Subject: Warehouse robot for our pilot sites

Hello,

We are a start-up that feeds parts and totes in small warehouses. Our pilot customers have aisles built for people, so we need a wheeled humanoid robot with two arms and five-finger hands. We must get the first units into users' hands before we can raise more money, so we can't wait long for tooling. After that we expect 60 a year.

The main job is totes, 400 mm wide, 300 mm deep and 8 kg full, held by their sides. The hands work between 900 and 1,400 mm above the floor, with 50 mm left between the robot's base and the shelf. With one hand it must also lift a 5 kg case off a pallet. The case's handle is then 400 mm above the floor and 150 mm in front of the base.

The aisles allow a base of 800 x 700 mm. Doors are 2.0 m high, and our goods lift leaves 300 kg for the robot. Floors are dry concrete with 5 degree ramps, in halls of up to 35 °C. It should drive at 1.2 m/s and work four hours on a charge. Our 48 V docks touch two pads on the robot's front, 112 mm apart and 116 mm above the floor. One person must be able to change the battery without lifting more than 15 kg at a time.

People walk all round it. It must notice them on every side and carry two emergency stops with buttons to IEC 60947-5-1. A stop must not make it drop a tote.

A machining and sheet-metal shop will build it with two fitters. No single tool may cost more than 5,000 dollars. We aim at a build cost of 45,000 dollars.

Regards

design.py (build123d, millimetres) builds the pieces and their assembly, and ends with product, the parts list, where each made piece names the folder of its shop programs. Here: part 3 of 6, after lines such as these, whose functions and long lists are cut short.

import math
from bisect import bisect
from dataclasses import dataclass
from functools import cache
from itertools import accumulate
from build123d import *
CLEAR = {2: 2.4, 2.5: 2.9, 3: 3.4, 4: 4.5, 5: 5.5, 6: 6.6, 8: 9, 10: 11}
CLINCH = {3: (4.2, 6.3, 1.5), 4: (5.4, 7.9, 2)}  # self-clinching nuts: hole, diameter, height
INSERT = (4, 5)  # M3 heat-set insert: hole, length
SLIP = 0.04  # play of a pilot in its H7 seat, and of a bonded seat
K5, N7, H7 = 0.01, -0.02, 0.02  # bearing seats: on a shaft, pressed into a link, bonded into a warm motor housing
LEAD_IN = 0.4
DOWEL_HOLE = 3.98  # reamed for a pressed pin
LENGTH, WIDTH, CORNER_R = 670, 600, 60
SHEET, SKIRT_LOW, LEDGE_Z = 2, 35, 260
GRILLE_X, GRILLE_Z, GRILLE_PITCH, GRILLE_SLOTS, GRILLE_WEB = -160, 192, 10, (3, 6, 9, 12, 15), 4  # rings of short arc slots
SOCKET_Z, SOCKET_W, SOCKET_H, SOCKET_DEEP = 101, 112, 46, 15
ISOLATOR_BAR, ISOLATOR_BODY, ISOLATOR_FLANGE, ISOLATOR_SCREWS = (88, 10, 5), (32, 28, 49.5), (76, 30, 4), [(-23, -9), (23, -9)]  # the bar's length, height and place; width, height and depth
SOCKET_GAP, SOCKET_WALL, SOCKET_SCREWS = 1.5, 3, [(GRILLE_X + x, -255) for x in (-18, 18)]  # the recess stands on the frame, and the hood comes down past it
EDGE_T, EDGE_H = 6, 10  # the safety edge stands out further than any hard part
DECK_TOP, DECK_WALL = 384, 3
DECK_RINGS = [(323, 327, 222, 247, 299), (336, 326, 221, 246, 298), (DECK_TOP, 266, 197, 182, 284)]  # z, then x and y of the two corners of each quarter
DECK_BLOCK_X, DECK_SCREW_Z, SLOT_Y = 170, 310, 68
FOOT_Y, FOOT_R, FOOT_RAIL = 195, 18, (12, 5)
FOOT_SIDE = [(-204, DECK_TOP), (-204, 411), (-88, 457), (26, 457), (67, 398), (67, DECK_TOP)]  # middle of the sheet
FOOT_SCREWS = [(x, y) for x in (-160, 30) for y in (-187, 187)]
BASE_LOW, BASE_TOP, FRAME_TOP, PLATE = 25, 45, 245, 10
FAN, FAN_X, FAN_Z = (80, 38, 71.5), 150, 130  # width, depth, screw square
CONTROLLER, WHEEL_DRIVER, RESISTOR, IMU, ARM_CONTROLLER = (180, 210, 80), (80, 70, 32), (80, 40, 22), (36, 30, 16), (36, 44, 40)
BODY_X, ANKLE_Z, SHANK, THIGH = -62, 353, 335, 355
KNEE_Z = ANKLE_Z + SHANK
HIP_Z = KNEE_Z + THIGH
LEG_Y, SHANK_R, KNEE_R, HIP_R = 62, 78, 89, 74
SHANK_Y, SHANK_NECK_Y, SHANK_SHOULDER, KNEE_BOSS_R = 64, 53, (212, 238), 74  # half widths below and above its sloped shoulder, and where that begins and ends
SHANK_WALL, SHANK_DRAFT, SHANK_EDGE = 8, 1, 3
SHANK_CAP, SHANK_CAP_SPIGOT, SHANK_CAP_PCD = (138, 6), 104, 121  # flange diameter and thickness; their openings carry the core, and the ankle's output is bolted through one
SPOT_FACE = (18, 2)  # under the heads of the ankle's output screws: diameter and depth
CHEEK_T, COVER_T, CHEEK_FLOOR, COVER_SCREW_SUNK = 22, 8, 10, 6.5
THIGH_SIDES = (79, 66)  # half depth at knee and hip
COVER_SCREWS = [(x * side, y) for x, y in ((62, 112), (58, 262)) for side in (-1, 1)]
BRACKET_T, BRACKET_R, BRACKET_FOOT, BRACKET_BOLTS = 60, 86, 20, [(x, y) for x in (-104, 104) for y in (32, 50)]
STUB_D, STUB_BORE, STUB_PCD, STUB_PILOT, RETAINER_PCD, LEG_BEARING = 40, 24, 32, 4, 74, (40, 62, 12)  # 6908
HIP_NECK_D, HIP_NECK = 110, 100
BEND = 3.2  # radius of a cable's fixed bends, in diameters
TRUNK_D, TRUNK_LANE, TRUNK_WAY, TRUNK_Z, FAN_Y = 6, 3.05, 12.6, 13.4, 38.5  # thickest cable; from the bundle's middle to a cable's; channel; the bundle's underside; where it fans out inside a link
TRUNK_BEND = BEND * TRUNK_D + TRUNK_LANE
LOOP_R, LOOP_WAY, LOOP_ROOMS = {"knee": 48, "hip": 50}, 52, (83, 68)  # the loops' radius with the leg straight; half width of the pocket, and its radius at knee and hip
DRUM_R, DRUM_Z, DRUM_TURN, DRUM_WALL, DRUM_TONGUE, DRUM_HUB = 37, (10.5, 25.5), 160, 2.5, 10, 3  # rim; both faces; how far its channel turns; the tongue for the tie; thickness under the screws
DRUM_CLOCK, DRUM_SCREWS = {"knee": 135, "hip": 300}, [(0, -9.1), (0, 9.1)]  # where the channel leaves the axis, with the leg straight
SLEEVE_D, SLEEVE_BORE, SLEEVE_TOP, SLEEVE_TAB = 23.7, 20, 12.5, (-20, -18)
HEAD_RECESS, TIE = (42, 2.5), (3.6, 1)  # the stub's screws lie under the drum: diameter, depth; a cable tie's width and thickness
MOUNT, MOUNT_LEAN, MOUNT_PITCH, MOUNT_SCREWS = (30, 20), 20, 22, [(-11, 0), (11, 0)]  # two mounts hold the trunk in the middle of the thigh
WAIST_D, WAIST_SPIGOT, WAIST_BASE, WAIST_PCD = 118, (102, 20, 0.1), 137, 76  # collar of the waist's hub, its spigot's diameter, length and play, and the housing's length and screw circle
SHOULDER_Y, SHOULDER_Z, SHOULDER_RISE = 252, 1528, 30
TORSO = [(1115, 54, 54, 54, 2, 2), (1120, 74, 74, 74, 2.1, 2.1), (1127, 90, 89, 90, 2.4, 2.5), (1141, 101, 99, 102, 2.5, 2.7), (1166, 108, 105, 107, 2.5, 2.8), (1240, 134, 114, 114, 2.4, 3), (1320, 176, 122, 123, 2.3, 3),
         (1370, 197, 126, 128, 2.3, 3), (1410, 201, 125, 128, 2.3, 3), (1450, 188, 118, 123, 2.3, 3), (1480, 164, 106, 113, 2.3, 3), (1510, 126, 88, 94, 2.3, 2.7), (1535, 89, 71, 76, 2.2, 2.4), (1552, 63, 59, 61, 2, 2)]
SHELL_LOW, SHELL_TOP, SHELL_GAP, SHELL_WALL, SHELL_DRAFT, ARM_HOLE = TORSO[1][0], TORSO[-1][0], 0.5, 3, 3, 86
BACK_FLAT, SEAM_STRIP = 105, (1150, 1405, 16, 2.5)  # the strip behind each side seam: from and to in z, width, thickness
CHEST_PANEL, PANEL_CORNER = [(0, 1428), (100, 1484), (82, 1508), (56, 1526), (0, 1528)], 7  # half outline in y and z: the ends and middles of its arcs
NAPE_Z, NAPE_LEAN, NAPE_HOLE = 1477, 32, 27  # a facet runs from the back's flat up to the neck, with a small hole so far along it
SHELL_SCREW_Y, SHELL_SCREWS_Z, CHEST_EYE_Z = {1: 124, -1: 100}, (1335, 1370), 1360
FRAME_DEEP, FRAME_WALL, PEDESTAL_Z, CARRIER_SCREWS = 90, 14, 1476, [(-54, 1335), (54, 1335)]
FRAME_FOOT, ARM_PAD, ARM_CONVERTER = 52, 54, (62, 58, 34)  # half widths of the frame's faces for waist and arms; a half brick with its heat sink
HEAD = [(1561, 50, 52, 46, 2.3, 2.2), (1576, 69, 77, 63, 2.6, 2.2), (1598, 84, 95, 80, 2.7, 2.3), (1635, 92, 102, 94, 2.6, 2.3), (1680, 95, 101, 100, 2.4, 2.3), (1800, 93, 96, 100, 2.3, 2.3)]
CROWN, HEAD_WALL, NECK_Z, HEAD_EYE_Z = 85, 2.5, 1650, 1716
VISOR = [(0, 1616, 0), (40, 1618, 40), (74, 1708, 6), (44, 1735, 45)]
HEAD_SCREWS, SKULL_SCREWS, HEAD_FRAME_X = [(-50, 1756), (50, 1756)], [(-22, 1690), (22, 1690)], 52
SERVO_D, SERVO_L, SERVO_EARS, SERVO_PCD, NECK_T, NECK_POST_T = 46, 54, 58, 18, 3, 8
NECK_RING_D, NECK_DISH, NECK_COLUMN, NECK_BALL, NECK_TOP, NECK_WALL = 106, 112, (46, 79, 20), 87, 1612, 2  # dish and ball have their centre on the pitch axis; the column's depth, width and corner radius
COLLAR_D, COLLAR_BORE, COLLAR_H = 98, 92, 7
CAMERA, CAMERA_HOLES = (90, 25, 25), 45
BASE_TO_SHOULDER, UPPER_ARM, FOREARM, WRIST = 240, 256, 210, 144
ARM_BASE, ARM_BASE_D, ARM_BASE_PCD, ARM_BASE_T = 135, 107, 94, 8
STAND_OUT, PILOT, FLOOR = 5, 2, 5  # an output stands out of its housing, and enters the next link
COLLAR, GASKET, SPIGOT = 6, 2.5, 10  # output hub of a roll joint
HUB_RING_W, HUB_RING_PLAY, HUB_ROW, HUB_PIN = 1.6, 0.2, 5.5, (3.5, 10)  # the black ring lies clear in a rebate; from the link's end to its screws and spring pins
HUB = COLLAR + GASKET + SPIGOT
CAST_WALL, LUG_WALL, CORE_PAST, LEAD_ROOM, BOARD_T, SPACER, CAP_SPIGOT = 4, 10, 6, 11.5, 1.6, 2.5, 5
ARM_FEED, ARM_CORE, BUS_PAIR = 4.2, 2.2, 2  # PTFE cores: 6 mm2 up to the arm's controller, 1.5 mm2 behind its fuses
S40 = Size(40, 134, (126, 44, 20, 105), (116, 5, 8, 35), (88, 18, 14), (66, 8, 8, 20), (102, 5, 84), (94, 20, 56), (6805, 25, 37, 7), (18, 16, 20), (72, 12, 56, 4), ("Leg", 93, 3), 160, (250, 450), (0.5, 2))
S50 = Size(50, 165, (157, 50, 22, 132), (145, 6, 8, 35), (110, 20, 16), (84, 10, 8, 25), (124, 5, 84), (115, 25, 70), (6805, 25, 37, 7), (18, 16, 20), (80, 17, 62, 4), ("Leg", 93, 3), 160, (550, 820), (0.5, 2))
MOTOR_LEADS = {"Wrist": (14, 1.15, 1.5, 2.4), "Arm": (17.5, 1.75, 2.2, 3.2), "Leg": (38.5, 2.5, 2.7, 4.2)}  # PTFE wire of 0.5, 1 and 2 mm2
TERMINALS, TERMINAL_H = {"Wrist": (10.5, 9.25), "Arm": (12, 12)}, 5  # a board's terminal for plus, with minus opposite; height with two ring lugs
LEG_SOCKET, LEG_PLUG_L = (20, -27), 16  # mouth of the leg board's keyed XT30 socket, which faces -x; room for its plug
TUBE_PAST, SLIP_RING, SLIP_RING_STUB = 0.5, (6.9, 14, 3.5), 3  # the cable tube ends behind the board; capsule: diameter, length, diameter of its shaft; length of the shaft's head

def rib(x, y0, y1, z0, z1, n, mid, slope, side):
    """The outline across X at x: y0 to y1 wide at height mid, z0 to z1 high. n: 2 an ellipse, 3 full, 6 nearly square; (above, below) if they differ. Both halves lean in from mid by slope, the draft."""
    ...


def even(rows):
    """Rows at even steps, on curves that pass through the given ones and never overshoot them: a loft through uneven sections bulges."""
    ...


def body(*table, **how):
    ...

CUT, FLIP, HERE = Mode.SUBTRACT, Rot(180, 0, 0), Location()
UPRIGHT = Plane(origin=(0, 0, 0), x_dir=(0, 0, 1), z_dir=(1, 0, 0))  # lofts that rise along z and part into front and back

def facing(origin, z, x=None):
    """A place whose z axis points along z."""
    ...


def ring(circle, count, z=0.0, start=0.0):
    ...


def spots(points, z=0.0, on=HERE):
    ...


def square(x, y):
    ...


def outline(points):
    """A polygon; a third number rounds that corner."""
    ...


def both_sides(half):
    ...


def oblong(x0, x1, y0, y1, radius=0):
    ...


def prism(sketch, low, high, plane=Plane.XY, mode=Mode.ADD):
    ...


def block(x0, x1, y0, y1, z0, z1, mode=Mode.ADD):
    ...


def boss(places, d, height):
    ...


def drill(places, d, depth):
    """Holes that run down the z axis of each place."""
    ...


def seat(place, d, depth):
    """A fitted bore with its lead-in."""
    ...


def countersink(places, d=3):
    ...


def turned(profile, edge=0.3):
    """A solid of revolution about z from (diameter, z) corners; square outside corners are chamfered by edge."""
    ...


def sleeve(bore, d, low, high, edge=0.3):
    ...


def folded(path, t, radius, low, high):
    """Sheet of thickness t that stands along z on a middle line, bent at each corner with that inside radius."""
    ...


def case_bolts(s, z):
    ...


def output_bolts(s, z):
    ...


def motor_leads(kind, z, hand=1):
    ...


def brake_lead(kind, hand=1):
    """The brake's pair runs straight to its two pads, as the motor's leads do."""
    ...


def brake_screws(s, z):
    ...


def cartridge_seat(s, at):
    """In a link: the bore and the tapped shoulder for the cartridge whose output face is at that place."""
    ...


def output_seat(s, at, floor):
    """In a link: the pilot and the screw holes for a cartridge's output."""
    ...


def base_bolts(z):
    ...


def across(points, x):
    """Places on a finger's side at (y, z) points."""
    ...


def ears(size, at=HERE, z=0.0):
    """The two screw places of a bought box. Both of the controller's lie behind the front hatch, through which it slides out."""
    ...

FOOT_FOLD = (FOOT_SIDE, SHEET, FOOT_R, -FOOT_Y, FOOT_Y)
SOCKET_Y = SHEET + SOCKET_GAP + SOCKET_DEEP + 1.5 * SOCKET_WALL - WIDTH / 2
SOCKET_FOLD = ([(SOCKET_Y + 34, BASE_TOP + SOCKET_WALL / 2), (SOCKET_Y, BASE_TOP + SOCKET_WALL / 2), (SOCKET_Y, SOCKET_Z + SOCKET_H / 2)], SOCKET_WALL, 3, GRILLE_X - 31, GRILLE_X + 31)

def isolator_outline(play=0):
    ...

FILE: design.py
def make_socket_recess():
    """A tub behind the skirt's opening for the isolator, whose screws clamp it to its bracket."""
    with BuildPart() as piece:
        prism(oblong(-SOCKET_W / 2 - SOCKET_WALL, SOCKET_W / 2 + SOCKET_WALL, -SOCKET_H / 2 - SOCKET_WALL, SOCKET_H / 2 + SOCKET_WALL, 4), -SOCKET_DEEP - SOCKET_WALL, 0)
        prism(oblong(-SOCKET_W / 2, SOCKET_W / 2, -SOCKET_H / 2, SOCKET_H / 2, 2), -SOCKET_DEEP, 0, mode=CUT)
        prism(isolator_outline(0.4), -SOCKET_DEEP - SOCKET_WALL, 0, mode=CUT)
        drill(spots(ISOLATOR_SCREWS, -SOCKET_DEEP), CLEAR[3], SOCKET_WALL)
    return piece.part


def make_isolator_bracket():
    """On the base plate, so that the battery's leads are made off before the hood goes on, and stay when it comes off"""
    with BuildPart() as piece:
        folded(*SOCKET_FOLD)
        drill([facing((y, BASE_TOP + SOCKET_WALL, x), (0, 1, 0)) for x, y in SOCKET_SCREWS], CLEAR[5], SOCKET_WALL)
        face = facing((SOCKET_Y - SOCKET_WALL / 2, SOCKET_Z, GRILLE_X), (-1, 0, 0), (0, 0, 1))
        prism(isolator_outline(0.4), -SOCKET_WALL, 0, Plane(face), CUT)
        drill(spots(ISOLATOR_SCREWS, on=face), CLINCH[3][0], SOCKET_WALL)
    return piece.part

def make_isolator():
    """A service disconnect: its bridge is pulled out by the bar. Socket and bridge as one"""
    (length, height, y), (width, high, t) = ISOLATOR_BAR, ISOLATOR_FLANGE
    with BuildPart() as piece:
        prism(isolator_outline(), -ISOLATOR_BODY[2], 0)
        prism(oblong(-width / 2, width / 2, -high / 2, high / 2, 4), 0, t)
        prism(oblong(-15, 15, y - 4, y + 4, 2), t, SOCKET_DEEP - 5)
        prism(oblong(-length / 2, length / 2, y - height / 2, y + height / 2, 3), SOCKET_DEEP - 5.5, SOCKET_DEEP - 0.5)
        chamfer(piece.edges().group_by(Axis.Z)[-1], 1)
        drill(spots(ISOLATOR_SCREWS, t), CLEAR[3], t)
    return piece.part


def make_speaker():
    return turned([(106, 0), (114, 0), (114, -3), (60, -24), (60, -38), (0, -38), (0, -18), (40, -18)], 0)


def make_fan():
    """Frame, guard and impeller as one"""
    width, deep, screws = FAN
    with BuildPart() as piece:
        prism(oblong(-width / 2, width / 2, -width / 2, width / 2, 4), 0, deep)
        add(sleeve(32, width - 4, 0, deep, 0), mode=CUT)
        with Locations(*[at * Rot(50, 0, 0) for at in ring(53, 7, deep / 2)]):
            Box(24, 22, 1.5)
        with Locations(*spots([(0, y) for y in range(-24, 25, 8)], deep - 0.8)):
            Box(width - 2, 1.6, 1.6)  # finger guard
        drill(spots(square(screws / 2, screws / 2), deep), CLEAR[4], deep)
    return piece.part


def make_safety_edge():
    with BuildPart() as piece:
        with BuildSketch(Plane.XY.offset(SKIRT_LOW - 1)):
            RectangleRounded(LENGTH + 2 * EDGE_T, WIDTH + 2 * EDGE_T, CORNER_R + EDGE_T)
            RectangleRounded(LENGTH, WIDTH, CORNER_R - 0.5, mode=CUT)
        extrude(amount=EDGE_H)
    return piece.part


@cache
def deck_form(inset, low):
    """The deck's outside, or with inset its inside, from the height low upward."""
    (z0, *lip), (z1, *brim) = DECK_RINGS[:2]
    rings = [(z0 - 26, *[a + (a - b) * 26 / (z1 - z0) for a, b in zip(lip, brim)]), *DECK_RINGS[1:]]
    with BuildPart() as piece:
        block(-LENGTH, LENGTH, -WIDTH, WIDTH, low, DECK_TOP - inset)
        for (za, xa, ya, ua, va), (zb, xb, yb, ub, vb) in zip(rings, rings[1:]):
            for turn in range(0, 360, 45):
                a, b = {0: (xa, xb), 90: (va, vb)}.get(turn % 180, ((xa + ya + ua + va) / math.sqrt(8), (xb + yb + ub + vb) / math.sqrt(8)))
                split(bisect_by=Plane(Rot(0, 0, turn) * facing((a, 0, za), (zb - za, 0, a - b))).offset(-inset), keep=Keep.BOTTOM)
        fillet([edge for edge in piece.edges() if edge.center().Z > low + 0.1], 7 - inset)
    return piece.part


def deck_opening():
    return outline([(-LENGTH, -SLOT_Y), (-149, -SLOT_Y), (-149, -181, 8), (25, -181, 8), (25, 160, 8), (-149, 160, 8), (-149, SLOT_Y), (-LENGTH, SLOT_Y)])


LAMP = facing(((DECK_RINGS[1][1] + DECK_RINGS[2][1]) / 2, 0, (DECK_RINGS[1][0] + DECK_TOP) / 2), (DECK_TOP - DECK_RINGS[1][0], 0, DECK_RINGS[1][1] - DECK_RINGS[2][1]))


def make_deck():
    with BuildPart() as piece:
        add(deck_form(0, DECK_RINGS[0][0]))
        add(deck_form(DECK_WALL, DECK_RINGS[0][0] - 10), mode=CUT)
        prism(deck_opening(), LEDGE_Z, DECK_TOP, mode=CUT)
        drill([LAMP], 22.5, DECK_WALL)
        drill(spots(FOOT_SCREWS, DECK_TOP), CLEAR[4], DECK_WALL)
    return piece.part


def make_deck_block():
    """Bonded under the deck and screwed to the riser"""
    with BuildPart() as piece:
        block(-20, 20, 0, 20, DECK_SCREW_Z - 12, DECK_TOP - DECK_WALL)
        drill([facing((0, 0, DECK_SCREW_Z), (0, -1, 0))], 2.8, 20)
    return piece.part


def make_deck_lamp():
    return turned([(0, -22), (22, -22), (22, 0), (28, 0), (28, 2), (20, 5), (0, 6)], 0)


def make_foot_cover():
    """Its y is the height, as in the plates that are welded into it."""
    with BuildPart() as piece:
        folded(*FOOT_FOLD)
        block(-LENGTH, FOOT_SIDE[3][0], DECK_TOP, KNEE_Z, -SLOT_Y, SLOT_Y, CUT)
        slope = Vector(FOOT_SIDE[4]) - Vector(FOOT_SIDE[3])
        prism(oblong(-20, 22, -20, 20), -SLOT_Y, SLOT_Y, Plane(origin=FOOT_SIDE[3], x_dir=slope), CUT)
    return piece.part


def make_foot_plate(inner):
    with BuildPart() as piece:
        with BuildSketch():
            add(outline([(FOOT_SIDE[0][0], DECK_TOP - SHEET / 2), *[(x, z, FOOT_R + SHEET / 2) for x, z in FOOT_SIDE[1:-1]], (FOOT_SIDE[-1][0], DECK_TOP - SHEET / 2)]))
            offset(amount=-SHEET / 2 - 0.1)
            if inner:
                with Locations((BODY_X, ANKLE_Z)):
                    Circle(BRACKET_R + 3, mode=CUT)
        extrude(amount=SHEET)
    return piece.part


def make_foot_rail():
    """Takes the screws from under the deck"""
    width, t = FOOT_RAIL
    with BuildPart() as piece:
        prism(oblong(-175, 45, -width / 2, width / 2, 2), 0, t)
        drill(spots([(x, 0) for x, y in FOOT_SCREWS if y > 0], t), 4, t)
    return piece.part


# ---------------------------------------------------------------- Leg. Flat pieces: y up the leg, z along the axes
def make_ankle_bracket(driven):
    """z = 0 is the face toward the shank"""
    low = LEDGE_Z - ANKLE_Z
    with BuildPart() as piece:
        prism(outline(both_sides([(118, low), (118, low + BRACKET_FOOT), (BRACKET_R, low + BRACKET_FOOT, 9.5), (BRACKET_R, BRACKET_R, BRACKET_R - 1)])), -BRACKET_T, 0)
        if driven:
            cartridge_seat(S50, Pos(0, 0, STAND_OUT))
            drill([HERE], S50.room_d, BRACKET_T)
        else:
            drill([Pos(0, 0, -BRACKET_T) * FLIP], 148, BRACKET_T - CHEEK_FLOOR)
            stub_seat(FLIP)
        drill([facing((x, low + BRACKET_FOOT, -z), (0, 1, 0)) for x, z in BRACKET_BOLTS], CLEAR[10], BRACKET_FOOT)
    return piece.part


def stub_seat(at):
    seat(at * FLIP, STUB_D + SLIP, STUB_PILOT)
    drill([at * FLIP], STUB_BORE, CHEEK_FLOOR)
    drill([at * bolt for bolt in ring(STUB_PCD, 4, CHEEK_FLOOR, 45)], CLEAR[4], CHEEK_FLOOR)


def leg_bearing_seat(at):
    seat(at, LEG_BEARING[1] + N7, LEG_BEARING[2])
    drill([at * screw for screw in ring(RETAINER_PCD, 3, 0, 90)], 3, 9)


def make_stub_axle():
    """z = 0 is the inner face of the cheek that carries it. The trunk cables pass through it"""
    collar, d = PILOT - STAND_OUT - LEG_BEARING[2], STUB_D + K5
    with BuildPart() as piece:
        add(turned([(STUB_BORE, collar - 2), (STUB_D + 6, collar - 2), (STUB_D + 6, collar), (d, collar), (d, STUB_PILOT), (STUB_BORE, STUB_PILOT)], 0.6))
        drill(ring(STUB_PCD, 4, STUB_PILOT, 45), 4, 10)
    return piece.part


def make_stub_spacer():
    return sleeve(STUB_D + 1, STUB_D + 5, PILOT - STAND_OUT, 0, 0)


def make_stub_grommet():
    return sleeve(STUB_BORE - 1.6, STUB_BORE - SLIP, PILOT - STAND_OUT - LEG_BEARING[2] - 2, CHEEK_FLOOR, 0)


def make_bearing_retainer():
    with BuildPart() as piece:
        add(sleeve(LEG_BEARING[1] - 5, RETAINER_PCD + 10, 0, SHEET, 0))
        countersink(ring(RETAINER_PCD, 3, SHEET, 90))
    return piece.part


ANKLE_OUTPUT, KNEE_DRIVE = Pos(0, 0, LEG_Y - PILOT) * FLIP, Pos(0, SHANK, LEG_Y + STAND_OUT)
ANKLE_SIDE, KNEE_SIDE = (Pos(0, y, -LEG_Y) * Rot(0, 180, 0) for y in (0, SHANK))
SLEEVE_SCREW = Pos(-RETAINER_PCD / 2, 0)  # the retainer covers its hole
DRUM_EXIT = Pos(TRUNK_BEND, -TRUNK_BEND) * Rot(0, 0, -DRUM_TURN) * Pos(0, TRUNK_BEND)  # the end of the drum's channel, with x along the trunk
MID_THIGH = Pos(0, THIGH / 2) * Rot(0, 0, MOUNT_LEAN)  # y along the trunk
MOUNTS = spots([(0, -MOUNT_PITCH / 2), (0, MOUNT_PITCH / 2)], CHEEK_FLOOR, MID_THIGH)


def shank_block(inset):
    """Column and knee head, drafted both ways from the middle, with the shoulder cut into both sides."""
    (low, high), half, wide, narrow = SHANK_SHOULDER, SHANK_R - inset, SHANK_Y - inset, SHANK_NECK_Y - inset
    with BuildPart() as piece:
        for z in (-SHANK_Y, 0, SHANK_Y):
            lean = abs(z) * math.tan(math.radians(SHANK_DRAFT))
            with BuildSketch(Plane.XY.offset(z)) as side:
                add(oblong(lean - half, half - lean, 0, SHANK))
                Circle(half - lean)
                with Locations((0, SHANK)):
                    Circle(KNEE_R - 1 - inset - lean)
                fillet([v for v in side.vertices() if SHANK / 2 < v.Y < SHANK - 1], 40 + inset + lean)
        loft(ruled=True)
        for way in (-1, 1):
            flank = [(-KNEE_R, wide), (low - inset / 2, wide), (high - inset / 2, narrow), (2 * SHANK, narrow), (2 * SHANK, KNEE_R), (-KNEE_R, KNEE_R)]
            prism(outline([(y, way * z) for y, z in flank]), -WIDTH, WIDTH, Plane.YZ, CUT)
        fillet([edge for edge in piece.edges().filter_by(Axis.X, reverse=True) if all(abs(v.Z) > 1 for v in edge.vertices())], SHANK_EDGE + inset / 4)
    return piece.part


@cache
def shank_casting():
    """The shank's outside and its core, about the ankle's axis; z points to the robot's right."""
    floor, shoulder, past = 18 - LEG_Y, LEG_Y + STAND_OUT + S40.seat_z, LEG_Y + CORE_PAST
    with BuildPart() as outside:
        add(shank_block(0))
        add(Pos(0, SHANK) * turned([(0, -LEG_Y), (2 * KNEE_BOSS_R, -LEG_Y), (2 * KNEE_BOSS_R + 12, 0), (2 * KNEE_BOSS_R, LEG_Y), (0, LEG_Y)], 0))
    with BuildPart() as core:
        add(shank_block(SHANK_WALL))
        for at, r, deep in ((ANKLE_OUTPUT * FLIP, SHANK_R, CHEEK_FLOOR + SPOT_FACE[1]), (ANKLE_SIDE, SHANK_R, 18), (KNEE_SIDE, KNEE_BOSS_R, 18), (KNEE_DRIVE, KNEE_BOSS_R, 17 - S40.seat_z)):  # the wall is thicker at the seats
            add(at * turned([(0, 0), (2 * r - 4, 0), (2 * r - 12, -deep), (0, -deep)], 0), mode=CUT)
        add(Pos(0, SHANK) * turned([(0, past), (S40.case[0] - 5, past), (S40.case[0] - 5, shoulder + 2.5), (S40.room_d + 1, shoulder + 2.5), (S40.room_d + 1, floor + 2), (0, floor + 2)], 0))
        add([Pos(0, y) * sleeve(0, SHANK_CAP_SPIGOT - 5, -past, 0, 0) for y in (0, SHANK)])
    return outside.part, core.part


def make_shank():
    outside, core = shank_casting()
    with BuildPart() as piece:
        add(outside)
        add(core, mode=CUT)
        drill([end * Pos(0, 0, SHANK_Y) for end in (HERE, FLIP)], 2 * BRACKET_R + 4, SHANK_Y - LEG_Y)
        output_seat(S50, ANKLE_OUTPUT, CHEEK_FLOOR)
        drill([ANKLE_OUTPUT * at for at in output_bolts(S50, CHEEK_FLOOR + SPOT_FACE[1])], *SPOT_FACE)
        drill([Pos(0, 0, LEG_Y)], STUB_BORE, LEG_Y)
        cartridge_seat(S40, KNEE_DRIVE)
        for side in (ANKLE_SIDE, KNEE_SIDE):
            drill([side], *SHANK_CAP)
            seat(side * Pos(0, 0, -SHANK_CAP[1]), SHANK_CAP_SPIGOT, 14)
            drill([side * at for at in ring(SHANK_CAP_PCD, 4, 0, 45)], 6, 20)
    return piece.part


def make_shank_cap():
    """Carries the second bearing of ankle or knee, and at the knee the drum's sleeve"""
    (d, t), (_, bore, width), spigot = SHANK_CAP, LEG_BEARING, SHANK_CAP_SPIGOT - 3 * SLIP
    with BuildPart() as piece:
        add(turned([(bore + N7, 0), (d - 0.6, 0), (d - 0.6, -t), (spigot, -t), (spigot, -width - 3), (bore - 6, -width - 3), (bore - 6, -width), (bore + N7, -width)], LEAD_IN))
        drill(ring(RETAINER_PCD, 3, 0, 90), 3, 9)
        drill([Rot(0, 0, DRUM_CLOCK["knee"]) * SLEEVE_SCREW], 4, width + 3)
        countersink(ring(SHANK_CAP_PCD, 4, 0, 45), 6)
    return piece.part


def thigh_outline():
    with BuildSketch() as sketch:
        add(outline(both_sides([(THIGH_SIDES[0], 0), (THIGH_SIDES[1], THIGH)])))
        Circle(KNEE_R)
        with Locations((0, THIGH)):
            Circle(HIP_R)
        fillet([v for v in sketch.vertices() if 1 < v.Y < THIGH - 1], 30)
    return sketch.sketch


def thigh_pocket():
    return oblong(-48, 48, -52, THIGH + 52, 47)


def loop_pocket():
    """A round room for the trunk's loop at each joint, and a way between them in which its slack bows aside"""
    with BuildSketch() as sketch:
        add(oblong(-LOOP_WAY, LOOP_WAY, 0, THIGH))
        for y, radius in zip((0, THIGH), LOOP_ROOMS):
            with Locations((0, y)):
                Circle(radius)
        fillet([v for v in sketch.vertices() if 1 < v.Y < THIGH - 1], 30)
    return sketch.sketch


def make_thigh_cheek(driven):
    with BuildPart() as piece:
        prism(thigh_outline(), 0, CHEEK_T)
        prism(thigh_pocket() if driven else loop_pocket(), CHEEK_FLOOR + PILOT * driven, CHEEK_T, mode=CUT)
        for at in spots([(0, 0), (0, THIGH)]):
            output_seat(S40, at * Pos(0, 0, PILOT), CHEEK_FLOOR) if driven else stub_seat(at)
        if not driven:
            drill(spots([(0, 0), (0, THIGH)], CHEEK_FLOOR), *HEAD_RECESS)
            drill(spots([(0, 0), (0, THIGH)], CHEEK_FLOOR), STUB_BORE + 1, CHEEK_FLOOR)
            drill([screw for mount in MOUNTS for screw in spots(MOUNT_SCREWS, on=mount)], 3, 8)
        drill([at * FLIP for at in spots(COVER_SCREWS)], CLEAR[3], CHEEK_T)
        drill([at * FLIP for at in spots(COVER_SCREWS)], 6.5, COVER_SCREW_SUNK)
    return piece.part


def make_drum_sleeve():
    """Carries the drum through the stub axle, in whose bore it runs. Its tab is screwed to shank or hip block, and bends to suit a cast face"""
    (low, high), flange, mouth, step = SLEEVE_TAB, 30, 2, 4.5
    with BuildPart() as piece:
        add(turned([(0, low), (flange, low), (flange, high + 0.5), (SLEEVE_D, high + 0.5), (SLEEVE_D, SLEEVE_TOP), (0, SLEEVE_TOP)], 0))
        with BuildSketch(Plane.XY.offset(low)) as tab:
            Circle(flange / 2)
            SlotCenterPoint((SLEEVE_SCREW.position.X / 2, 0), (0, 0), 14)
            fillet([v for v in tab.vertices() if -flange / 2 < v.X < 0], 8.5)
        extrude(amount=high - low)
        add(turned([(0, low), (SLEEVE_BORE + 2 * mouth, low), (SLEEVE_BORE, low + mouth), (SLEEVE_BORE, step), (0, step)], 0), mode=CUT)
        prism(trunk_slot(), step - 1, SLEEVE_TOP, mode=CUT)
        drill([SLEEVE_SCREW * Pos(0, 0, high)], CLEAR[4], high - low)
        drill(spots(DRUM_SCREWS, SLEEVE_TOP), 2.5, 6.5)
    return piece.part


def trunk_slot():
    """The room in which the trunk bends from the joint's axis into the drum's channel."""
    return oblong(-TRUNK_LANE - TRUNK_WAY / 2, TRUNK_BEND, -TRUNK_WAY / 2, TRUNK_WAY / 2, TRUNK_WAY / 2 - 0.2)


def drum_sector(radius):
    """A sector about the middle of the channel's bend, from its start to its end."""
    with BuildSketch() as sketch:
        with BuildLine():
            rim = CenterArc((TRUNK_BEND, -TRUNK_BEND), radius, 90, -DRUM_TURN)
            Polyline(rim @ 1, (TRUNK_BEND, -TRUNK_BEND), rim @ 0)
        make_face()
    return sketch.sketch


def make_cable_drum():
    """Stands with shank or hip block. Its channel leads the trunk out to a tie, and its rim keeps the loop from closing"""
    (low, high), half, tie = DRUM_Z, TRUNK_WAY / 2, DRUM_EXIT * Pos(DRUM_TONGUE / 2, 0)
    with BuildSketch() as snail:
        Circle(DRUM_R)
        add(drum_sector(TRUNK_BEND + half + DRUM_WALL))
        fillet([v for v in snail.vertices() if abs(math.hypot(v.X, v.Y) - DRUM_R) < 0.01 and v.X > 0], 3.5)
    with BuildSketch() as plate:
        add(snail.sketch)
        add(DRUM_EXIT * oblong(0, DRUM_TONGUE, -2 * TRUNK_LANE, 2 * TRUNK_LANE))
        fillet([plate.vertices().sort_by_distance((DRUM_EXIT * Pos(0, side * 2 * TRUNK_LANE)).position)[0] for side in (-1, 1)], 2.1)
    with BuildSketch() as channel:
        add(drum_sector(TRUNK_BEND + half))
        add(drum_sector(TRUNK_BEND - half), mode=CUT)
        add(oblong(0, TRUNK_BEND, -half, half))
    with BuildPart() as piece:
        prism(plate.sketch, low, TRUNK_Z)
        prism(snail.sketch, TRUNK_Z, high)
        prism(channel.sketch, TRUNK_Z, high, mode=CUT)
        prism(trunk_slot(), low, high, mode=CUT)
        prism(tie * oblong(-TIE[0] / 2 - 0.4, TIE[0] / 2 + 0.4, -half, half), low, low + TIE[1] + 0.2, mode=CUT)
        seat(Pos(0, 0, low) * FLIP, SLEEVE_D + 0.1, SLEEVE_TOP - low)
        drill([Pos(0, 0, high)], 28, high - SLEEVE_TOP - DRUM_HUB)
        drill(spots(DRUM_SCREWS, SLEEVE_TOP + DRUM_HUB), CLEAR[2.5], DRUM_HUB)
    return piece.part


def tie_band(low, high):
    """A cable tie round the trunk, which runs along y."""
    (width, t), half = TIE, 2 * TRUNK_LANE
    block(-half - t, half + t, -width / 2, width / 2, low - t, high + t)
    block(-half, half, -width / 2, width / 2, low, high, CUT)


def make_cable_tie():
    with BuildPart() as piece:
        tie_band(DRUM_Z[0] + TIE[1] + 0.2, TRUNK_Z + 2 * TRUNK_D)
    return piece.part


def make_cable_mount():
    (width, length), base = MOUNT, TRUNK_Z - CHEEK_FLOOR
    with BuildPart() as piece:
        block(-width / 2, width / 2, -length / 2, length / 2, 0, base)
        tie_band(base, base + 2 * TRUNK_D)
        drill(spots(MOUNT_SCREWS, base), CLEAR[3], base)
    return piece.part


def make_thigh_cover():
    with BuildPart() as piece:
        prism(thigh_outline(), 0, COVER_T)
        fillet(piece.edges().group_by(Axis.Z)[-1], 5)
        prism(loop_pocket(), 0, COVER_T - 3, mode=CUT)
        drill([at * FLIP for at in spots(COVER_SCREWS)], INSERT[0], INSERT[1] + 1)
    return piece.part


HIP_DRIVE = facing((0, -LEG_Y - STAND_OUT, 0), (0, -1, 0), (0, 0, -1))
WAIST_DRIVE = Pos(0, 0, HIP_NECK + COLLAR) * FLIP
WAIST_SCREWS = [at * Rot(0, 90, 0) for at in ring(WAIST_D - 1, 8, COLLAR + WAIST_SPIGOT[1] / 2, 22.5)]


@cache
def hip_casting():
    """The hip block's outside and its core, about the hip axis."""
    mouth, back, wall, shoulder = -STAND_OUT, -STAND_OUT - 2 * LEG_Y, 7, S40.seat_z
    d, floor, neck = 2 * HIP_R - 2, back + LEG_BEARING[2] + 3, Rot(0, 0, 30)
    with BuildPart() as outside:
        add(HIP_DRIVE * sleeve(0, d, back, mouth, 0))
        add(neck * turned([(0, 0), (HIP_NECK_D, 0), (HIP_NECK_D, 74), (WAIST_D, 79), (WAIST_D, HIP_NECK), (0, HIP_NECK)], 0))
    with BuildPart() as core:
        add(HIP_DRIVE * turned([(0, mouth + CORE_PAST), (S40.case[0] - 5, mouth + CORE_PAST), (S40.case[0] - 5, shoulder + 2.5), (S40.room_d + 1, shoulder + 2.5), (S40.room_d + 1, shoulder - 17), (d - 2 * wall, shoulder - 24),
                                (d - 2 * wall, floor), (LEG_BEARING[1] - 6, floor), (LEG_BEARING[1] - 6, back - CORE_PAST), (0, back - CORE_PAST)], 0))
        add(neck * turned([(0, 68), (80, 68), (WAIST_SPIGOT[0] - 5, 76), (WAIST_SPIGOT[0] - 5, HIP_NECK + CORE_PAST), (0, HIP_NECK + CORE_PAST)], 0))
        prism(outline([(4, 40), (46, 40), (46, 70, 6), (28, 82), (4, 82)]), -16, 16, Plane.YZ)  # cable way to the waist
    return outside.part, core.part


def make_hip_block():
    (outside, core), left = hip_casting(), facing((0, LEG_Y, 0), (0, 1, 0), (-1, 0, 0))
    with BuildPart() as piece:
        add(outside)
        add(core, mode=CUT)
        cartridge_seat(S40, HIP_DRIVE)
        leg_bearing_seat(left)
        drill([left * Rot(0, 0, DRUM_CLOCK["hip"]) * SLEEVE_SCREW], 4, LEG_BEARING[2] + 3)
        seat(Pos(0, 0, HIP_NECK), WAIST_SPIGOT[0], WAIST_SPIGOT[1] + 0.5)
        countersink([WAIST_DRIVE * at for at in WAIST_SCREWS], 6)
    return piece.part


def make_waist_hub():
    """Between the waist's output and the hip block"""
    d, end, hole = WAIST_SPIGOT[0] - WAIST_SPIGOT[2], COLLAR + WAIST_SPIGOT[1], S40.grommet_d
    with BuildPart() as piece:
        add(turned([(hole, 0), (S40.output[0], 0), (S40.output[0], -PILOT), (WAIST_D, -PILOT), (WAIST_D, COLLAR), (d, COLLAR), (d, end), (82, end), (82, CHEEK_FLOOR), (hole, CHEEK_FLOOR)], LEAD_IN))
        drill(output_bolts(S40, CHEEK_FLOOR), CLEAR[S40.output_bolts[1]], CHEEK_FLOOR)
        drill(WAIST_SCREWS, 6, 19)
    return piece.part


def make_waist_housing():
    """The waist has the cartridge of knee and hip, as its crossed roller bearing carries the whole upper body's moment"""
    top, shoulder, d = WAIST_BASE - STAND_OUT, WAIST_BASE + S40.seat_z, S40.room_d + 2 * CAST_WALL
    with BuildPart() as piece:
        add(turned([(52, 0), (d, 0), (d, shoulder - 28), (S40.link_d, shoulder - 16), (S40.link_d, top), (S40.case[0], top), (S40.case[0], shoulder), (S40.room_d, shoulder), (S40.room_d, ARM_BASE_T), (52, ARM_BASE_T)], LEAD_IN))
        drill(ring(WAIST_PCD, 6, ARM_BASE_T), CLEAR[6], ARM_BASE_T)
        drill(ring(WAIST_PCD, 2, ARM_BASE_T, 90), 4.1, ARM_BASE_T)
        drill(case_bolts(S40, shoulder), S40.case_bolts[1], 14)
    return piece.part


# ---------------------------------------------------------------- Torso, about the waist axis at floor height
FRAME_Z = HIP_Z + WAIST_DRIVE.position.Z + WAIST_BASE
FUSE_BLOCK, FUSE_FACE = (84, 34, 28), facing((FRAME_DEEP / 2, 0, 1307), (1, 0, 0), (0, 1, 0))
DATA_UNITS, DATA_X = {"Ethernet switch": ((58, 26, 20), 1339), "USB hub": ((58, 22, 14), 1367)}, -58  # on the back carrier: size and height
TWIST_Z, TWIST_LEAN, WAIST_MOUNT = 1429, 11.2, facing((-FRAME_DEEP / 2, -TRUNK_LANE, 1368), (1, 0, 0), (0, 1, 0))  # crown of the trunk's bow over the waist, its lean, and its mount on the back carrier


def data_mount(z):
    return facing((DATA_X, 0, z), (-1, 0, 0), (0, 1, 0))


def arm_mount(side):
    """The face that an arm's base stands on; side is 1 on the left."""
    axis = Vector(0, side * math.cos(math.radians(SHOULDER_RISE)), math.sin(math.radians(SHOULDER_RISE)))
    return facing(Vector(0, side * SHOULDER_Y, SHOULDER_Z) - axis * BASE_TO_SHOULDER, axis, (1, 0, 0))


def converter_mount(side):
    """On the frame's flank, under an arm's base"""
    foot = Vector(0, side * FRAME_FOOT, FRAME_Z)
    up = ((arm_mount(side) * Pos(0, side * ARM_PAD)).position - foot).normalized()
    return facing(foot + up * 32, up.cross(Vector(side, 0, 0)), (1, 0, 0))


def make_torso_frame():
    """Joins the waist, both arm bases and the neck"""
    low, high = sorted(((arm_mount(1) * Pos(0, y)).position for y in (-ARM_PAD, ARM_PAD)), key=lambda p: p.Z)
    waist, w = Pos(0, 0, FRAME_Z) * FLIP, FRAME_WALL
    with BuildPart() as piece:
        prism(outline(both_sides([(FRAME_FOOT, FRAME_Z), (low.Y, low.Z), (high.Y - 2, high.Z + 2 / math.tan(math.radians(SHOULDER_RISE)), 10), (high.Y - 2, PEDESTAL_Z)])), -FRAME_DEEP / 2, FRAME_DEEP / 2, Plane.YZ)
        prism(outline(both_sides([(40, FRAME_Z + w, 10), (low.Y - 17, low.Z, 10), (0, low.Z + (low.Y - 17) / math.tan(math.radians(SHOULDER_RISE)), 10)])), -FRAME_DEEP / 2, FRAME_DEEP / 2, Plane.YZ, CUT)
        for face, bolts, circle in ((waist, ring(WAIST_PCD, 6), WAIST_PCD), *[(arm_mount(side), base_bolts(0), ARM_BASE_PCD) for side in (-1, 1)]):
            drill([face * at for at in bolts], 6, 16)
            drill([face * at for at in ring(circle, 2, 0, 90)], DOWEL_HOLE, 9)
            drill([face], 24, 16)
        for side in (-1, 1):
            drill(ears(ARM_CONTROLLER, arm_mount(side)), 4, 16)
            drill(ears(ARM_CONVERTER, converter_mount(side)), 4, 10)
            drill([facing((side * FRAME_DEEP / 2, y, z), (side, 0, 0)) for y, z in CARRIER_SCREWS], 4, 12)
        drill(ring(SERVO_EARS, 2, PEDESTAL_Z) + ears(FUSE_BLOCK, FUSE_FACE), 4, 12)
    return piece.part


def upright_rows(table):
    return [(z, -half, half, -back, front, (n_front, n_back), 0) for z, half, front, back, n_front, n_back in table]


NAPE = Plane(Pos(-BACK_FLAT, 0, NAPE_Z) * Rot(0, NAPE_LEAN - 90, 0))


def torso_flats(side, wall):
    return [Plane(origin=(wall - BACK_FLAT, 0, 0), z_dir=(-1, 0, 0)), NAPE.offset(-wall)] * (side < 0)


def torso_rows(side, wall):
    """Height, half width, depth, fullness and draft of a face that lies so far inside the skin, measured square to it. It runs on past the neck."""
    rows = [(z, half, front if side > 0 else -back, n[side < 0]) for z, _, half, back, front, n, _ in even(upright_rows(TORSO))]
    rows.append((*(2 * b - a for a, b in zip(rows[-2][:3], rows[-1][:3])), 2))
    inner = []
    for a, (z, half, deep, n), b in zip(rows[:1] + rows, rows, rows[1:] + rows[-1:]):
        flank, face = ((b[i] - a[i]) / (b[0] - a[0]) for i in (1, 2))
        rise = wall * math.sin(math.atan((flank + face) / 2))
        inner.append((z + rise, half + flank * rise - wall * math.hypot(1, flank), deep + face * rise - wall * math.hypot(1, face), n, math.tan(math.radians(SHELL_DRAFT)) * min(math.hypot(1, flank), 2)))
    return inner


def torso_ribs(side, wall):
    past = -side * bool(wall)
    return [UPRIGHT * rib(z, -half, half, -deep, deep, n, past, draft, side) for z, half, deep, n, draft in torso_rows(side, wall)]


@cache
def torso_form(side, wall=0.0):
    """The front (1) or back (-1) half of the torso; with wall, the room inside it."""
    with BuildPart() as piece:
        add(Solid.make_loft(torso_ribs(side, wall)))
        for flat in torso_flats(side, wall):
            split(bisect_by=flat, keep=Keep.BOTTOM)
        split(bisect_by=Plane.XY.offset(SHELL_LOW - bool(wall)), keep=Keep.TOP)
        split(bisect_by=Plane.XY.offset(SHELL_TOP + bool(wall)), keep=Keep.BOTTOM)
    return piece.part


@cache
def shell_screws(side):
    """Places square to the shell's outside."""
    hits = [max(torso_form(side).find_intersection_points(Axis((0, y, z), (side, 0, 0))), key=lambda hit: side * hit[0].X) for y in (-SHELL_SCREW_Y[side], SHELL_SCREW_Y[side]) for z in SHELL_SCREWS_Z]
    return [facing(point, normal) for point, normal in hits]


def shell_holes(side):
    return shell_screws(side) + [NAPE.location * Pos(NAPE_HOLE, 0)] * (side < 0)


def chest_slot():
    return oblong(-42, 42, CHEST_EYE_Z - 7, CHEST_EYE_Z + 7, 6)


def make_torso_shell(side):
    with BuildPart() as piece:
        add(torso_form(side))
        add(torso_form(side, SHELL_WALL), mode=CUT)
        block(-SHELL_GAP / 2, SHELL_GAP / 2, -WIDTH, WIDTH, HIP_Z, NECK_Z, CUT)
        drill([arm_mount(arm) * Pos(0, 0, BASE_TO_SHOULDER) for arm in (-1, 1)], ARM_HOLE, 160)
        drill([at * Pos(0, 0, 1) for at in shell_holes(side)], 3.4, SHELL_WALL + 3)
        if side > 0:
            prism(chest_slot(), 60, 200, Plane.YZ, CUT)
    return piece.part


def make_seam_strip():
    """Bonded into the back shell. The chest shell slides over its free half, which keeps the seam flush and shut"""
    low, high, width, t = SEAM_STRIP
    with BuildPart() as piece:
        for z, half, _, _, draft in torso_rows(-1, SHELL_WALL):
            if low < z < high:
                y, x = half - 0.22, width / 2
                with BuildSketch(Plane.XY.offset(z)):
                    Polygon((x, y - draft * x - 0.35), (0, y), (-x, y - draft * x - 0.35), (-x, y - t - 1), (x, y - t - 1), align=None)
        loft()
    return piece.part


def make_chest_layer(low, high):
    """Between two heights over the shell: the panel, or the tape that bonds it."""
    (chin, corner, flank, brow, crown), twin = CHEST_PANEL, lambda spot: (-spot[0], spot[1])
    with BuildPart() as piece:
        with BuildSketch(Plane.YZ.offset(20)) as shield:
            with BuildLine():
                ThreePointArc(twin(corner), chin, corner)
                ThreePointArc(corner, flank, brow)
                ThreePointArc(brow, crown, twin(brow))
                ThreePointArc(twin(brow), twin(flank), twin(corner))
            make_face()
            fillet(shield.vertices(), PANEL_CORNER)
        extrude(amount=180, dir=(1, 0, 0))
        add(torso_form(1, -high), mode=Mode.INTERSECT)
        add(torso_form(1, -low), mode=CUT)
    return piece.part


CHEST_EYE_X = 88


def make_shell_carrier(side):
    """A bow on the frame with a pad under each pair of shell screws; the front one carries the chest camera, the rear one switch, hub and the trunk's mount"""
    x, pad, low, high = FRAME_DEEP / 2, SHELL_SCREW_Y[side], SHELL_SCREWS_Z[0] - 9, SHELL_SCREWS_Z[1] + 9
    with BuildPart() as piece:
        bow = [(x, 66), (x + 25, pad + 10), (x + 100, pad + 10), (x + 100, pad - 14), (x + 28, pad - 14), (x + 5, 60)]
        prism(outline([(side * u, v) for u, v in bow] + [(side * u, -v) for u, v in bow[::-1]]), low, high)
        add(torso_form(side, SHELL_WALL + 0.05), mode=Mode.INTERSECT)
        if side > 0:
            block(x, CHEST_EYE_X, -32, 32, low, high)
            block(x + 5, CHEST_EYE_X - 4, -28, 28, low, high, CUT)
            drill([facing((x, y, CHEST_EYE_Z), (-1, 0, 0)) for y in (-CAMERA_HOLES / 2, CAMERA_HOLES / 2)], 7, 5)
            drill([facing((CHEST_EYE_X, y, CHEST_EYE_Z), (1, 0, 0)) for y in (-CAMERA_HOLES / 2, CAMERA_HOLES / 2)], CLEAR[3], 4)
        else:
            block(-x, DATA_X, -44, 44, low, high)
            drill([at for size, z in DATA_UNITS.values() for at in ears(size, data_mount(z))], 2.8, -DATA_X - x)
            drill(spots(MOUNT_SCREWS, on=WAIST_MOUNT), 2.3, -DATA_X - x)
        drill([facing((side * (x + 5), y, z), (side, 0, 0)) for y, z in CARRIER_SCREWS], CLEAR[4], 5)
        drill(shell_screws(side), 2.3, 15)
    return piece.part

# ---------------------------------------------------------------- Neck and head
YAW_Z, PITCH_Y = PEDESTAL_Z + SERVO_L, 31  # output faces of the neck servos
NECK_WAY = Pos(0, -35, NECK_T)  # where the head's cables pass the collar
POST_Y, POST_Z = PITCH_Y - SERVO_L - NECK_POST_T / 2, YAW_Z + NECK_T + NECK_POST_T / 2
NECK_FOLD = ([(24, POST_Z), (POST_Y, POST_Z), (POST_Y, NECK_Z + 36)], NECK_POST_T, 13, -17, 17)
HEAD_FOLD = ([(NECK_T / 2 - HEAD_FRAME_X, -32), (NECK_T / 2 - HEAD_FRAME_X, PITCH_Y + NECK_T / 2), (HEAD_FRAME_X - NECK_T / 2, PITCH_Y + NECK_T / 2), (HEAD_FRAME_X - NECK_T / 2, -32)], NECK_T, 4, NECK_Z - 18, HEAD_EYE_Z + 10)


def make_neck_servo():
    """z = 0 is its output face."""
    with BuildPart() as piece:
        boss([Pos(0, 0, -SERVO_L)], SERVO_D, SERVO_L - 2)
        prism(oblong(-SERVO_EARS / 2 - 6, SERVO_EARS / 2 + 6, -10, 10, 6), -SERVO_L, 3 - SERVO_L)
        drill([HERE], 26.2, 12.2)
        drill(ring(SERVO_EARS, 2, 3 - SERVO_L), CLEAR[4], 3)
    return piece.part


def make_neck_output():
    with BuildPart() as piece:
        add(sleeve(0, 26, -12, 0))
        drill(ring(SERVO_PCD, 4, 0, 45), 3, 9)
    return piece.part


def make_neck_collar():
    with BuildPart() as piece:
        add(turned([(0, 0), (COLLAR_D, 0), (COLLAR_D, COLLAR_H), (COLLAR_BORE, COLLAR_H), (COLLAR_BORE, NECK_T), (0, NECK_T)]))
        drill(ring(SERVO_PCD, 4, NECK_T, 45), CLEAR[3], NECK_T)
        drill([NECK_WAY], 14, NECK_T)
    return piece.part


def make_neck_cover():
    """Bonded into the collar. The head nods in its dish, which shuts the torso's top, and over its ball, which shuts the head from below."""
    (depth, width, r), floor, spigot, w = NECK_COLUMN, YAW_Z + NECK_T, COLLAR_BORE - 0.2, NECK_WALL
    shoulder = YAW_Z + COLLAR_H + 0.5
    with BuildPart() as piece:
        add(turned([(0, floor + 2), (spigot - 2 * w, floor + 2), (spigot - 2 * w, floor), (spigot, floor), (spigot, shoulder), (NECK_RING_D, shoulder), (NECK_RING_D, SHELL_TOP), (0, SHELL_TOP)], 0))
        with Locations((0, 0, NECK_Z)):
            Sphere(NECK_DISH, mode=CUT)
            Sphere(NECK_BALL)
        prism(oblong(-depth / 2, depth / 2, -width / 2, width / 2, r), floor + 2, NECK_TOP)
        with Locations((0, 0, NECK_Z)):
            Sphere(NECK_BALL - w, mode=CUT)
        prism(oblong(w - depth / 2, depth / 2 - w, w - width / 2, width / 2 - w, r - w), floor, NECK_TOP, mode=CUT)
        split(bisect_by=Plane.XY.offset(NECK_TOP), keep=Keep.BOTTOM)
    return piece.part


def make_neck_bracket():
    with BuildPart() as piece:
        folded(*NECK_FOLD)
        drill([facing((0, POST_Z + NECK_POST_T / 2, 0), (0, 1, 0), (1, 0, 0)) * at for at in ring(SERVO_PCD, 4, 0, 45)], CLEAR[3], NECK_POST_T)
        drill([facing((PITCH_Y - SERVO_L, NECK_Z, 0), (1, 0, 0), (0, 1, 0)) * at for at in ring(SERVO_EARS, 2)], 4, NECK_POST_T)
    return piece.part


def make_head_frame():
    with BuildPart() as piece:
        folded(*HEAD_FOLD)
        drill([facing((0, PITCH_Y + NECK_T, NECK_Z), (0, 1, 0), (0, 0, 1)) * at for at in ring(SERVO_PCD, 4, 0, 45)], CLEAR[3], NECK_T)
        drill(across([(-CAMERA_HOLES / 2, HEAD_EYE_Z), (CAMERA_HOLES / 2, HEAD_EYE_Z)], HEAD_FRAME_X), CLEAR[3], NECK_T)
        drill(across([(-CAMERA_HOLES / 2, HEAD_EYE_Z), (CAMERA_HOLES / 2, HEAD_EYE_Z)], NECK_T - HEAD_FRAME_X), 7, NECK_T)  # for the driver
        drill(across(SKULL_SCREWS, NECK_T - HEAD_FRAME_X), CLEAR[3], NECK_T)
        drill(across(SKULL_SCREWS, HEAD_FRAME_X), 7, NECK_T)  # for the driver
    return piece.part


@cache
def head_form(side, wall=0.0):
    return body(upright_rows(HEAD), wall, end=(CROWN, "dome"), side=side, at=UPRIGHT, draft=0)


def make_head_shell(side):
    posts = [facing((0, y, z), (side, 0, 0)) for y, z in HEAD_SCREWS]
    mounts = [facing((-HEAD_FRAME_X, y, z), (-1, 0, 0)) for y, z in SKULL_SCREWS]
    with BuildPart() as bosses:
        boss(posts + mounts * (side < 0), 11, 120)
        add(head_form(side, HEAD_WALL / 2), mode=Mode.INTERSECT)
    with BuildPart() as piece:
        add(head_form(side))
        add(head_form(side, HEAD_WALL), mode=CUT)
        add(bosses.part)
        prism(oblong(-42, 42, 1540, 1576 if side > 0 else 1592, 14), -120, 120, Plane.YZ, CUT)  # room for the neck as the head nods
        if side > 0:
            prism(outline(both_sides(VISOR)), 30, 120, Plane.YZ, CUT)
            drill([at * FLIP for at in posts], 2.3, 12)
        else:
            drill([at * FLIP for at in posts], CLEAR[3], 4)
            drill([at * Pos(0, 0, 4) * FLIP for at in posts], 7, 100)
            drill([at * FLIP for at in mounts], 2.3, 12)
    return piece.part


def make_visor():
    with BuildSketch() as lap:
        add(outline(both_sides(VISOR)))
        offset(amount=5)
    with BuildPart() as piece:
        prism(lap.sketch, 25, 120, Plane.YZ)
        add(head_form(1, HEAD_WALL + 0.15), mode=Mode.INTERSECT)
        add(head_form(1, HEAD_WALL + 2.2), mode=CUT)
        prism(oblong(-44, 44, HEAD_EYE_Z - 10, HEAD_EYE_Z + 10, 9), 25, 120, Plane.YZ, CUT)
    return piece.part


# ---------------------------------------------------------------- Where each copy sits, what carries it, and when it goes in
places, bodies = {}, {"chassis": []}
housings, inlets, drums = {}, {}, {}  # joint: the copy that houses its cartridge, the end of its supply cable, and the body and place of its cable drum
joins, joints, couples, loops, drives, stops, springs, cables, tools, wheels = ([] for _ in range(10))
BELOW, HALF_TURN = (0, 0, -1), Rot(0, 0, 180)
CROSSWISE = facing((0, 0, 0), (1, 0, 0), (0, 1, 0))  # for pieces whose x runs across the chassis, y up and z forward


def point(at, local=(0, 0, 0)):
    return [round(v, 4) for v in (at * Pos(*local)).position]


def heading(at, local=(0, 0, 1)):
    """A direction of that place; the fingers' crossed links close only on axes that are exactly parallel."""
    plane, (x, y, z) = Plane(at), local
    return [round(v, 13) for v in (plane.x_dir * x + plane.y_dir * y + plane.z_dir * z).normalized()]


class Steps(list):
    """The order of assembly of the robot, or of a group that is built aside."""

    def put(self, piece, body, at, way=(0, 0, 1), travel=60, **held):
        """way: where it comes from, in its own coordinates; None for the next part of a bought unit. held: its joins, such as glue=copy."""
        for place in at if isinstance(at, list) else [at]:
            places.setdefault(piece, []).append(place)
            copy = f"{piece}-{len(places[piece])}"
            bodies.setdefault(body, []).append(copy)
            joins.extend([copy, other, kind] for kind, others in held.items() for other in (others if isinstance(others, list) else [others]))
            if way is None or isinstance(at, list) and place is not at[0] and self[-1]["from"] == heading(place, way):
                self[-1]["put"].append(copy)
            else:
                self.append({"put": [copy], "from": heading(place, way), "travel": travel})
        return copy

    def screws(self, d, length, body, at, kind="Cap", sunk=1, locked=False):
        self.put(f"{kind} screw {'M' * (kind != 'Tapping')}{d}x{length}{', thread lock' * locked}", body, at, travel=length + sunk)

    def bearing(self, number, outer_body, inner_body, at, **held):
        self.put(f"Bearing {number} outer ring", outer_body, at, **held)
        return self.put(f"Bearing {number} inner ring", inner_body, at, None)

    def group(self, name, steps, way, travel=100, **path):
        self.extend([{"group": name, "steps": steps}, {"put": ["@" + name], **(path or {"from": list(way), "travel": travel})}])


def joint(name, on, moves, at, limits=None, axis=(0, 0, 1), kind="hinge", **more):
    joints.append({"name": name, "type": kind, "on": on, "moves": moves, "at": point(at), "axis": heading(at, axis), **({"range": list(limits)} if limits else {}), **more})


def drive(name, by, rated, peak, speed, brake=False):
    drives.append({"joint": name, "by": by, "rated": rated, "peak": peak, "speed": speed, "brake": brake})


def wire(d, *legs):
    """A cable, or a bundle of them, through legs of (body, place, corners); each corner is rounded to over three diameters. A point on a curve has its direction as a fourth item."""
    corners = [(body, Vector(point(at, p[:3])), p[3:] and Vector(heading(at, p[3]))) for body, at, points in legs for p in points]
    ways = [(b - a).normalized() for (_, a, _), (_, b, _) in zip(corners, corners[1:])]
    through = []
    for (body, p, tangent), u, v in zip(corners, ways[:1] + ways, ways + ways[-1:]):
        u, v = (tangent, tangent) if tangent else (u, v)
        reach = BEND * d * math.tan(math.radians(u.get_angle(v)) / 2)
        through += [[body, [round(c, 2) for c in q], [round(c, 4) for c in way]] for q, way in ([(p - u * reach, u), (p + v * reach, v)] if reach > 0.3 else [(p, v)])]
    cables.append({"d": d, "finish": "black rubber", "through": through})


def trunk_loop(name, lane, row):
    """One cable's legs from the joint's axis, through the drum and round the loop, to the nearer mount. lane: 1 outside, -1 inside; row: 0 on the floor, 1 on top."""
    (body, drum), r, z, side = drums[name], LOOP_R[name], TRUNK_Z + TRUNK_D * (row + 0.5), lane * TRUNK_LANE
    cheek = drums["knee"][1] * Rot(0, 0, -DRUM_CLOCK["knee"])
    start = DRUM_EXIT * Pos(DRUM_TONGUE, 0)
    end = drum.inverse() * cheek * MID_THIGH * Rot(0, 0, 90 if name == "knee" else -90) * Pos(-(MOUNT_PITCH + TIE[0]) / 2, 0)

    def arc(middle, radius, first, turn):
        """Points round the middle, from the heading first; the radius is positive for a bend to the left."""
        count = math.ceil(abs(turn) / 30)
        angles = [math.radians(first + turn * k / count) for k in range(count + 1)]
        return [(middle.X + (radius - side) * math.sin(a), middle.Y - (radius - side) * math.cos(a), z, (math.cos(a), math.sin(a), 0)) for a in angles]

    wound, bowed = (start * Pos(0, -r)).position, (end * Pos(0, r)).position
    span = bowed - wound
    straight = math.degrees(math.atan2(span.Y, span.X) - math.asin(2 * r / span.length))
    channel = arc(Vector(TRUNK_BEND, -TRUNK_BEND), -TRUNK_BEND, 0, -DRUM_TURN)
    coil = arc(wound, -r, -DRUM_TURN, -((-DRUM_TURN - straight) % 360))
    tail = arc(bowed, r, straight, (end.orientation.Z - straight) % 360)
    return [(body, drum, [(-TRUNK_LANE if row else TRUNK_LANE - 1, side, z), *channel, *coil[:-4]]), ("thigh", drum, coil[-4:] + tail)]


def fit_cartridge(steps, name, s, at, housed, driven, speed, angle=0, slip_ring=False):
    """Builds one joint's drive aside, then screws and seals it into the link that houses it."""
    rotor_body, n, kind, braked, own, spindle = name + " rotor", s.name, s.board[0], bool(s.brake[1]), Steps(), Steps()
    housing = own.put(f"Motor housing {n}", housed, at)
    inner = own.bearing(s.bearing[0], housed, rotor_body, at * Pos(0, 0, s.bearing_z), glue=housing)
    stator = own.put(f"Stator {n}", housed, at, glue=housing)
    shaft = spindle.put(f"Rotor shaft {n}", rotor_body, at, press=inner)
    rotor = spindle.put(f"Rotor {n}", rotor_body, at, glue=shaft)
    wave = spindle.put(f"Wave generator {n}", rotor_body, at, glue=shaft)
    spindle.put(f"Bearing {s.bearing[0]} outer ring", driven, at * Pos(0, 0, s.wave_z))
    spindle.put(f"Bearing {s.bearing[0]} inner ring", rotor_body, at * Pos(0, 0, s.wave_z), None, press=shaft)
    own.group(rotor_body, spindle, heading(at))
    own.put(f"Wave washer {s.bearing[0]}", driven, at * Pos(0, 0, s.wave_z + s.bearing[3]))
    own.put(f"Reducer case {n}", housed, at)
    output = own.put(f"Flexspline {n}", driven, at * Rot(0, 0, angle), None)
    tube = own.put(f"Cable tube {n}", driven, at, BELOW, 130, glue=output)
    if slip_ring:
        own.put("Slip ring", driven, at * Pos(0, 0, s.board_z - TUBE_PAST), BELOW, 20, glue=tube)
        stub = own.put("Slip ring shaft", housed, at * Pos(0, 0, s.board_z - TUBE_PAST), None)
    if braked:
        own.put(f"Brake {n}", housed, at, BELOW)
        own.put(f"Brake disc {n}", rotor_body, at, None)
        own.screws(s.brake[3], s.brake[1] + 2 * s.brake[3], housed, [at * p * FLIP for p in brake_screws(s, s.brake_z)])
    own.put(f"Motor encoder ring {n}", rotor_body, at, BELOW, glue=shaft)
    own.put(f"Output encoder ring {n}", driven, at, BELOW, glue=tube)
    own.put(f"Board spacer M{s.board[2]}", housed, [at * p for p in ring(s.board[1], 2, s.end_z, 45)], BELOW)
    board = own.put(f"{kind} driver board", housed, at * Pos(0, 0, s.end_z) * FLIP)
    if slip_ring:
        holder = own.put("Slip ring holder", housed, at * Pos(0, 0, s.board_z), BELOW, 10, glue=[board, stub])
        own.put("Hand fuse", housed, at * Pos(0, 0, s.board_z - TUBE_PAST - SLIP_RING_STUB), BELOW, 10, glue=holder)
    else:
        own.put(f"Tube bush {s.tube[0]}", housed, at * Pos(0, 0, s.board_z), BELOW, 10, press=board)
    own.screws(s.board[2], 2 * s.board[2] + 4, housed, [at * p * FLIP for p in ring(s.board[1], 2, s.board_z, 45)])
    steps.group(name + " cartridge", own, heading(at), 120)
    steps.screws(*s.case_bolts[1::2], housed, [at * p for p in case_bolts(s, s.case[2] - s.case[1])], sunk=s.case[1])
    steps.put(f"Joint seal {n}", housed, at, press=housings[name])
    joint(rotor_body, housed, rotor_body, at * Pos(0, 0, s.stator_z))
    couples.append({"follows": rotor_body, "drive": name, "ratio": -s.ratio, "between": [wave, output], "unit": True})
    drive(name, [stator, rotor], *s.torque, speed, braked)
    for lead in motor_leads(kind, 0):
        wire(MOTOR_LEADS[kind][2], (housed, at * lead, [(0, 0, s.stator_z), (0, 0, s.end_z)]))
    if braked:
        wire(1.2, (housed, at, [(*brake_lead(kind), z) for z in (s.brake_z, s.end_z)]))
    if s.in_leg:
        (x, y), z = LEG_SOCKET, s.board_z
        wire(BUS_PAIR, (housed, at, [(x - 6, y, z - 4), (x - 6, -8, z - 8), (s.magnet_r + 1.5, 0, z - TERMINAL_H)]))  # the bus pair goes on from the supply's plug to its own
        inlets[name] = (housed, at, [(x - 2 * LEG_PLUG_L, y, z - LEAD_ROOM), (x - LEG_PLUG_L / 2, y, z - 3.5), (x, y, z - 3.5)])


def bolt_output(steps, s, at, body, floor=FLOOR):
    steps.screws(s.output_bolts[1], s.output_bolts[3], body, [at * p for p in output_bolts(s, floor)], sunk=HUB)


def fit_hub(steps, s, at, body):
    hub = steps.put(f"Output hub {s.name}", body, at)
    bolt_output(steps, s, at, body)
    steps.put(f"Grommet {s.name}", body, at * Pos(0, 0, FLOOR), travel=HUB, press=hub)
    steps.put(f"Hub ring {s.name}", body, at * Pos(0, 0, COLLAR - HUB_RING_PLAY))
    return hub


def fit_box(steps, name, size, body, at, length=8):
    steps.put(name, body, at, travel=30)
    steps.screws(4, length, body, ears(size, at, 2))


def upright(x, y, z):
    """For a plate of the frame that stands along x, with its middle at y."""
    return Pos(x, y + PLATE / 2, z) * Rot(90, 0, 0)
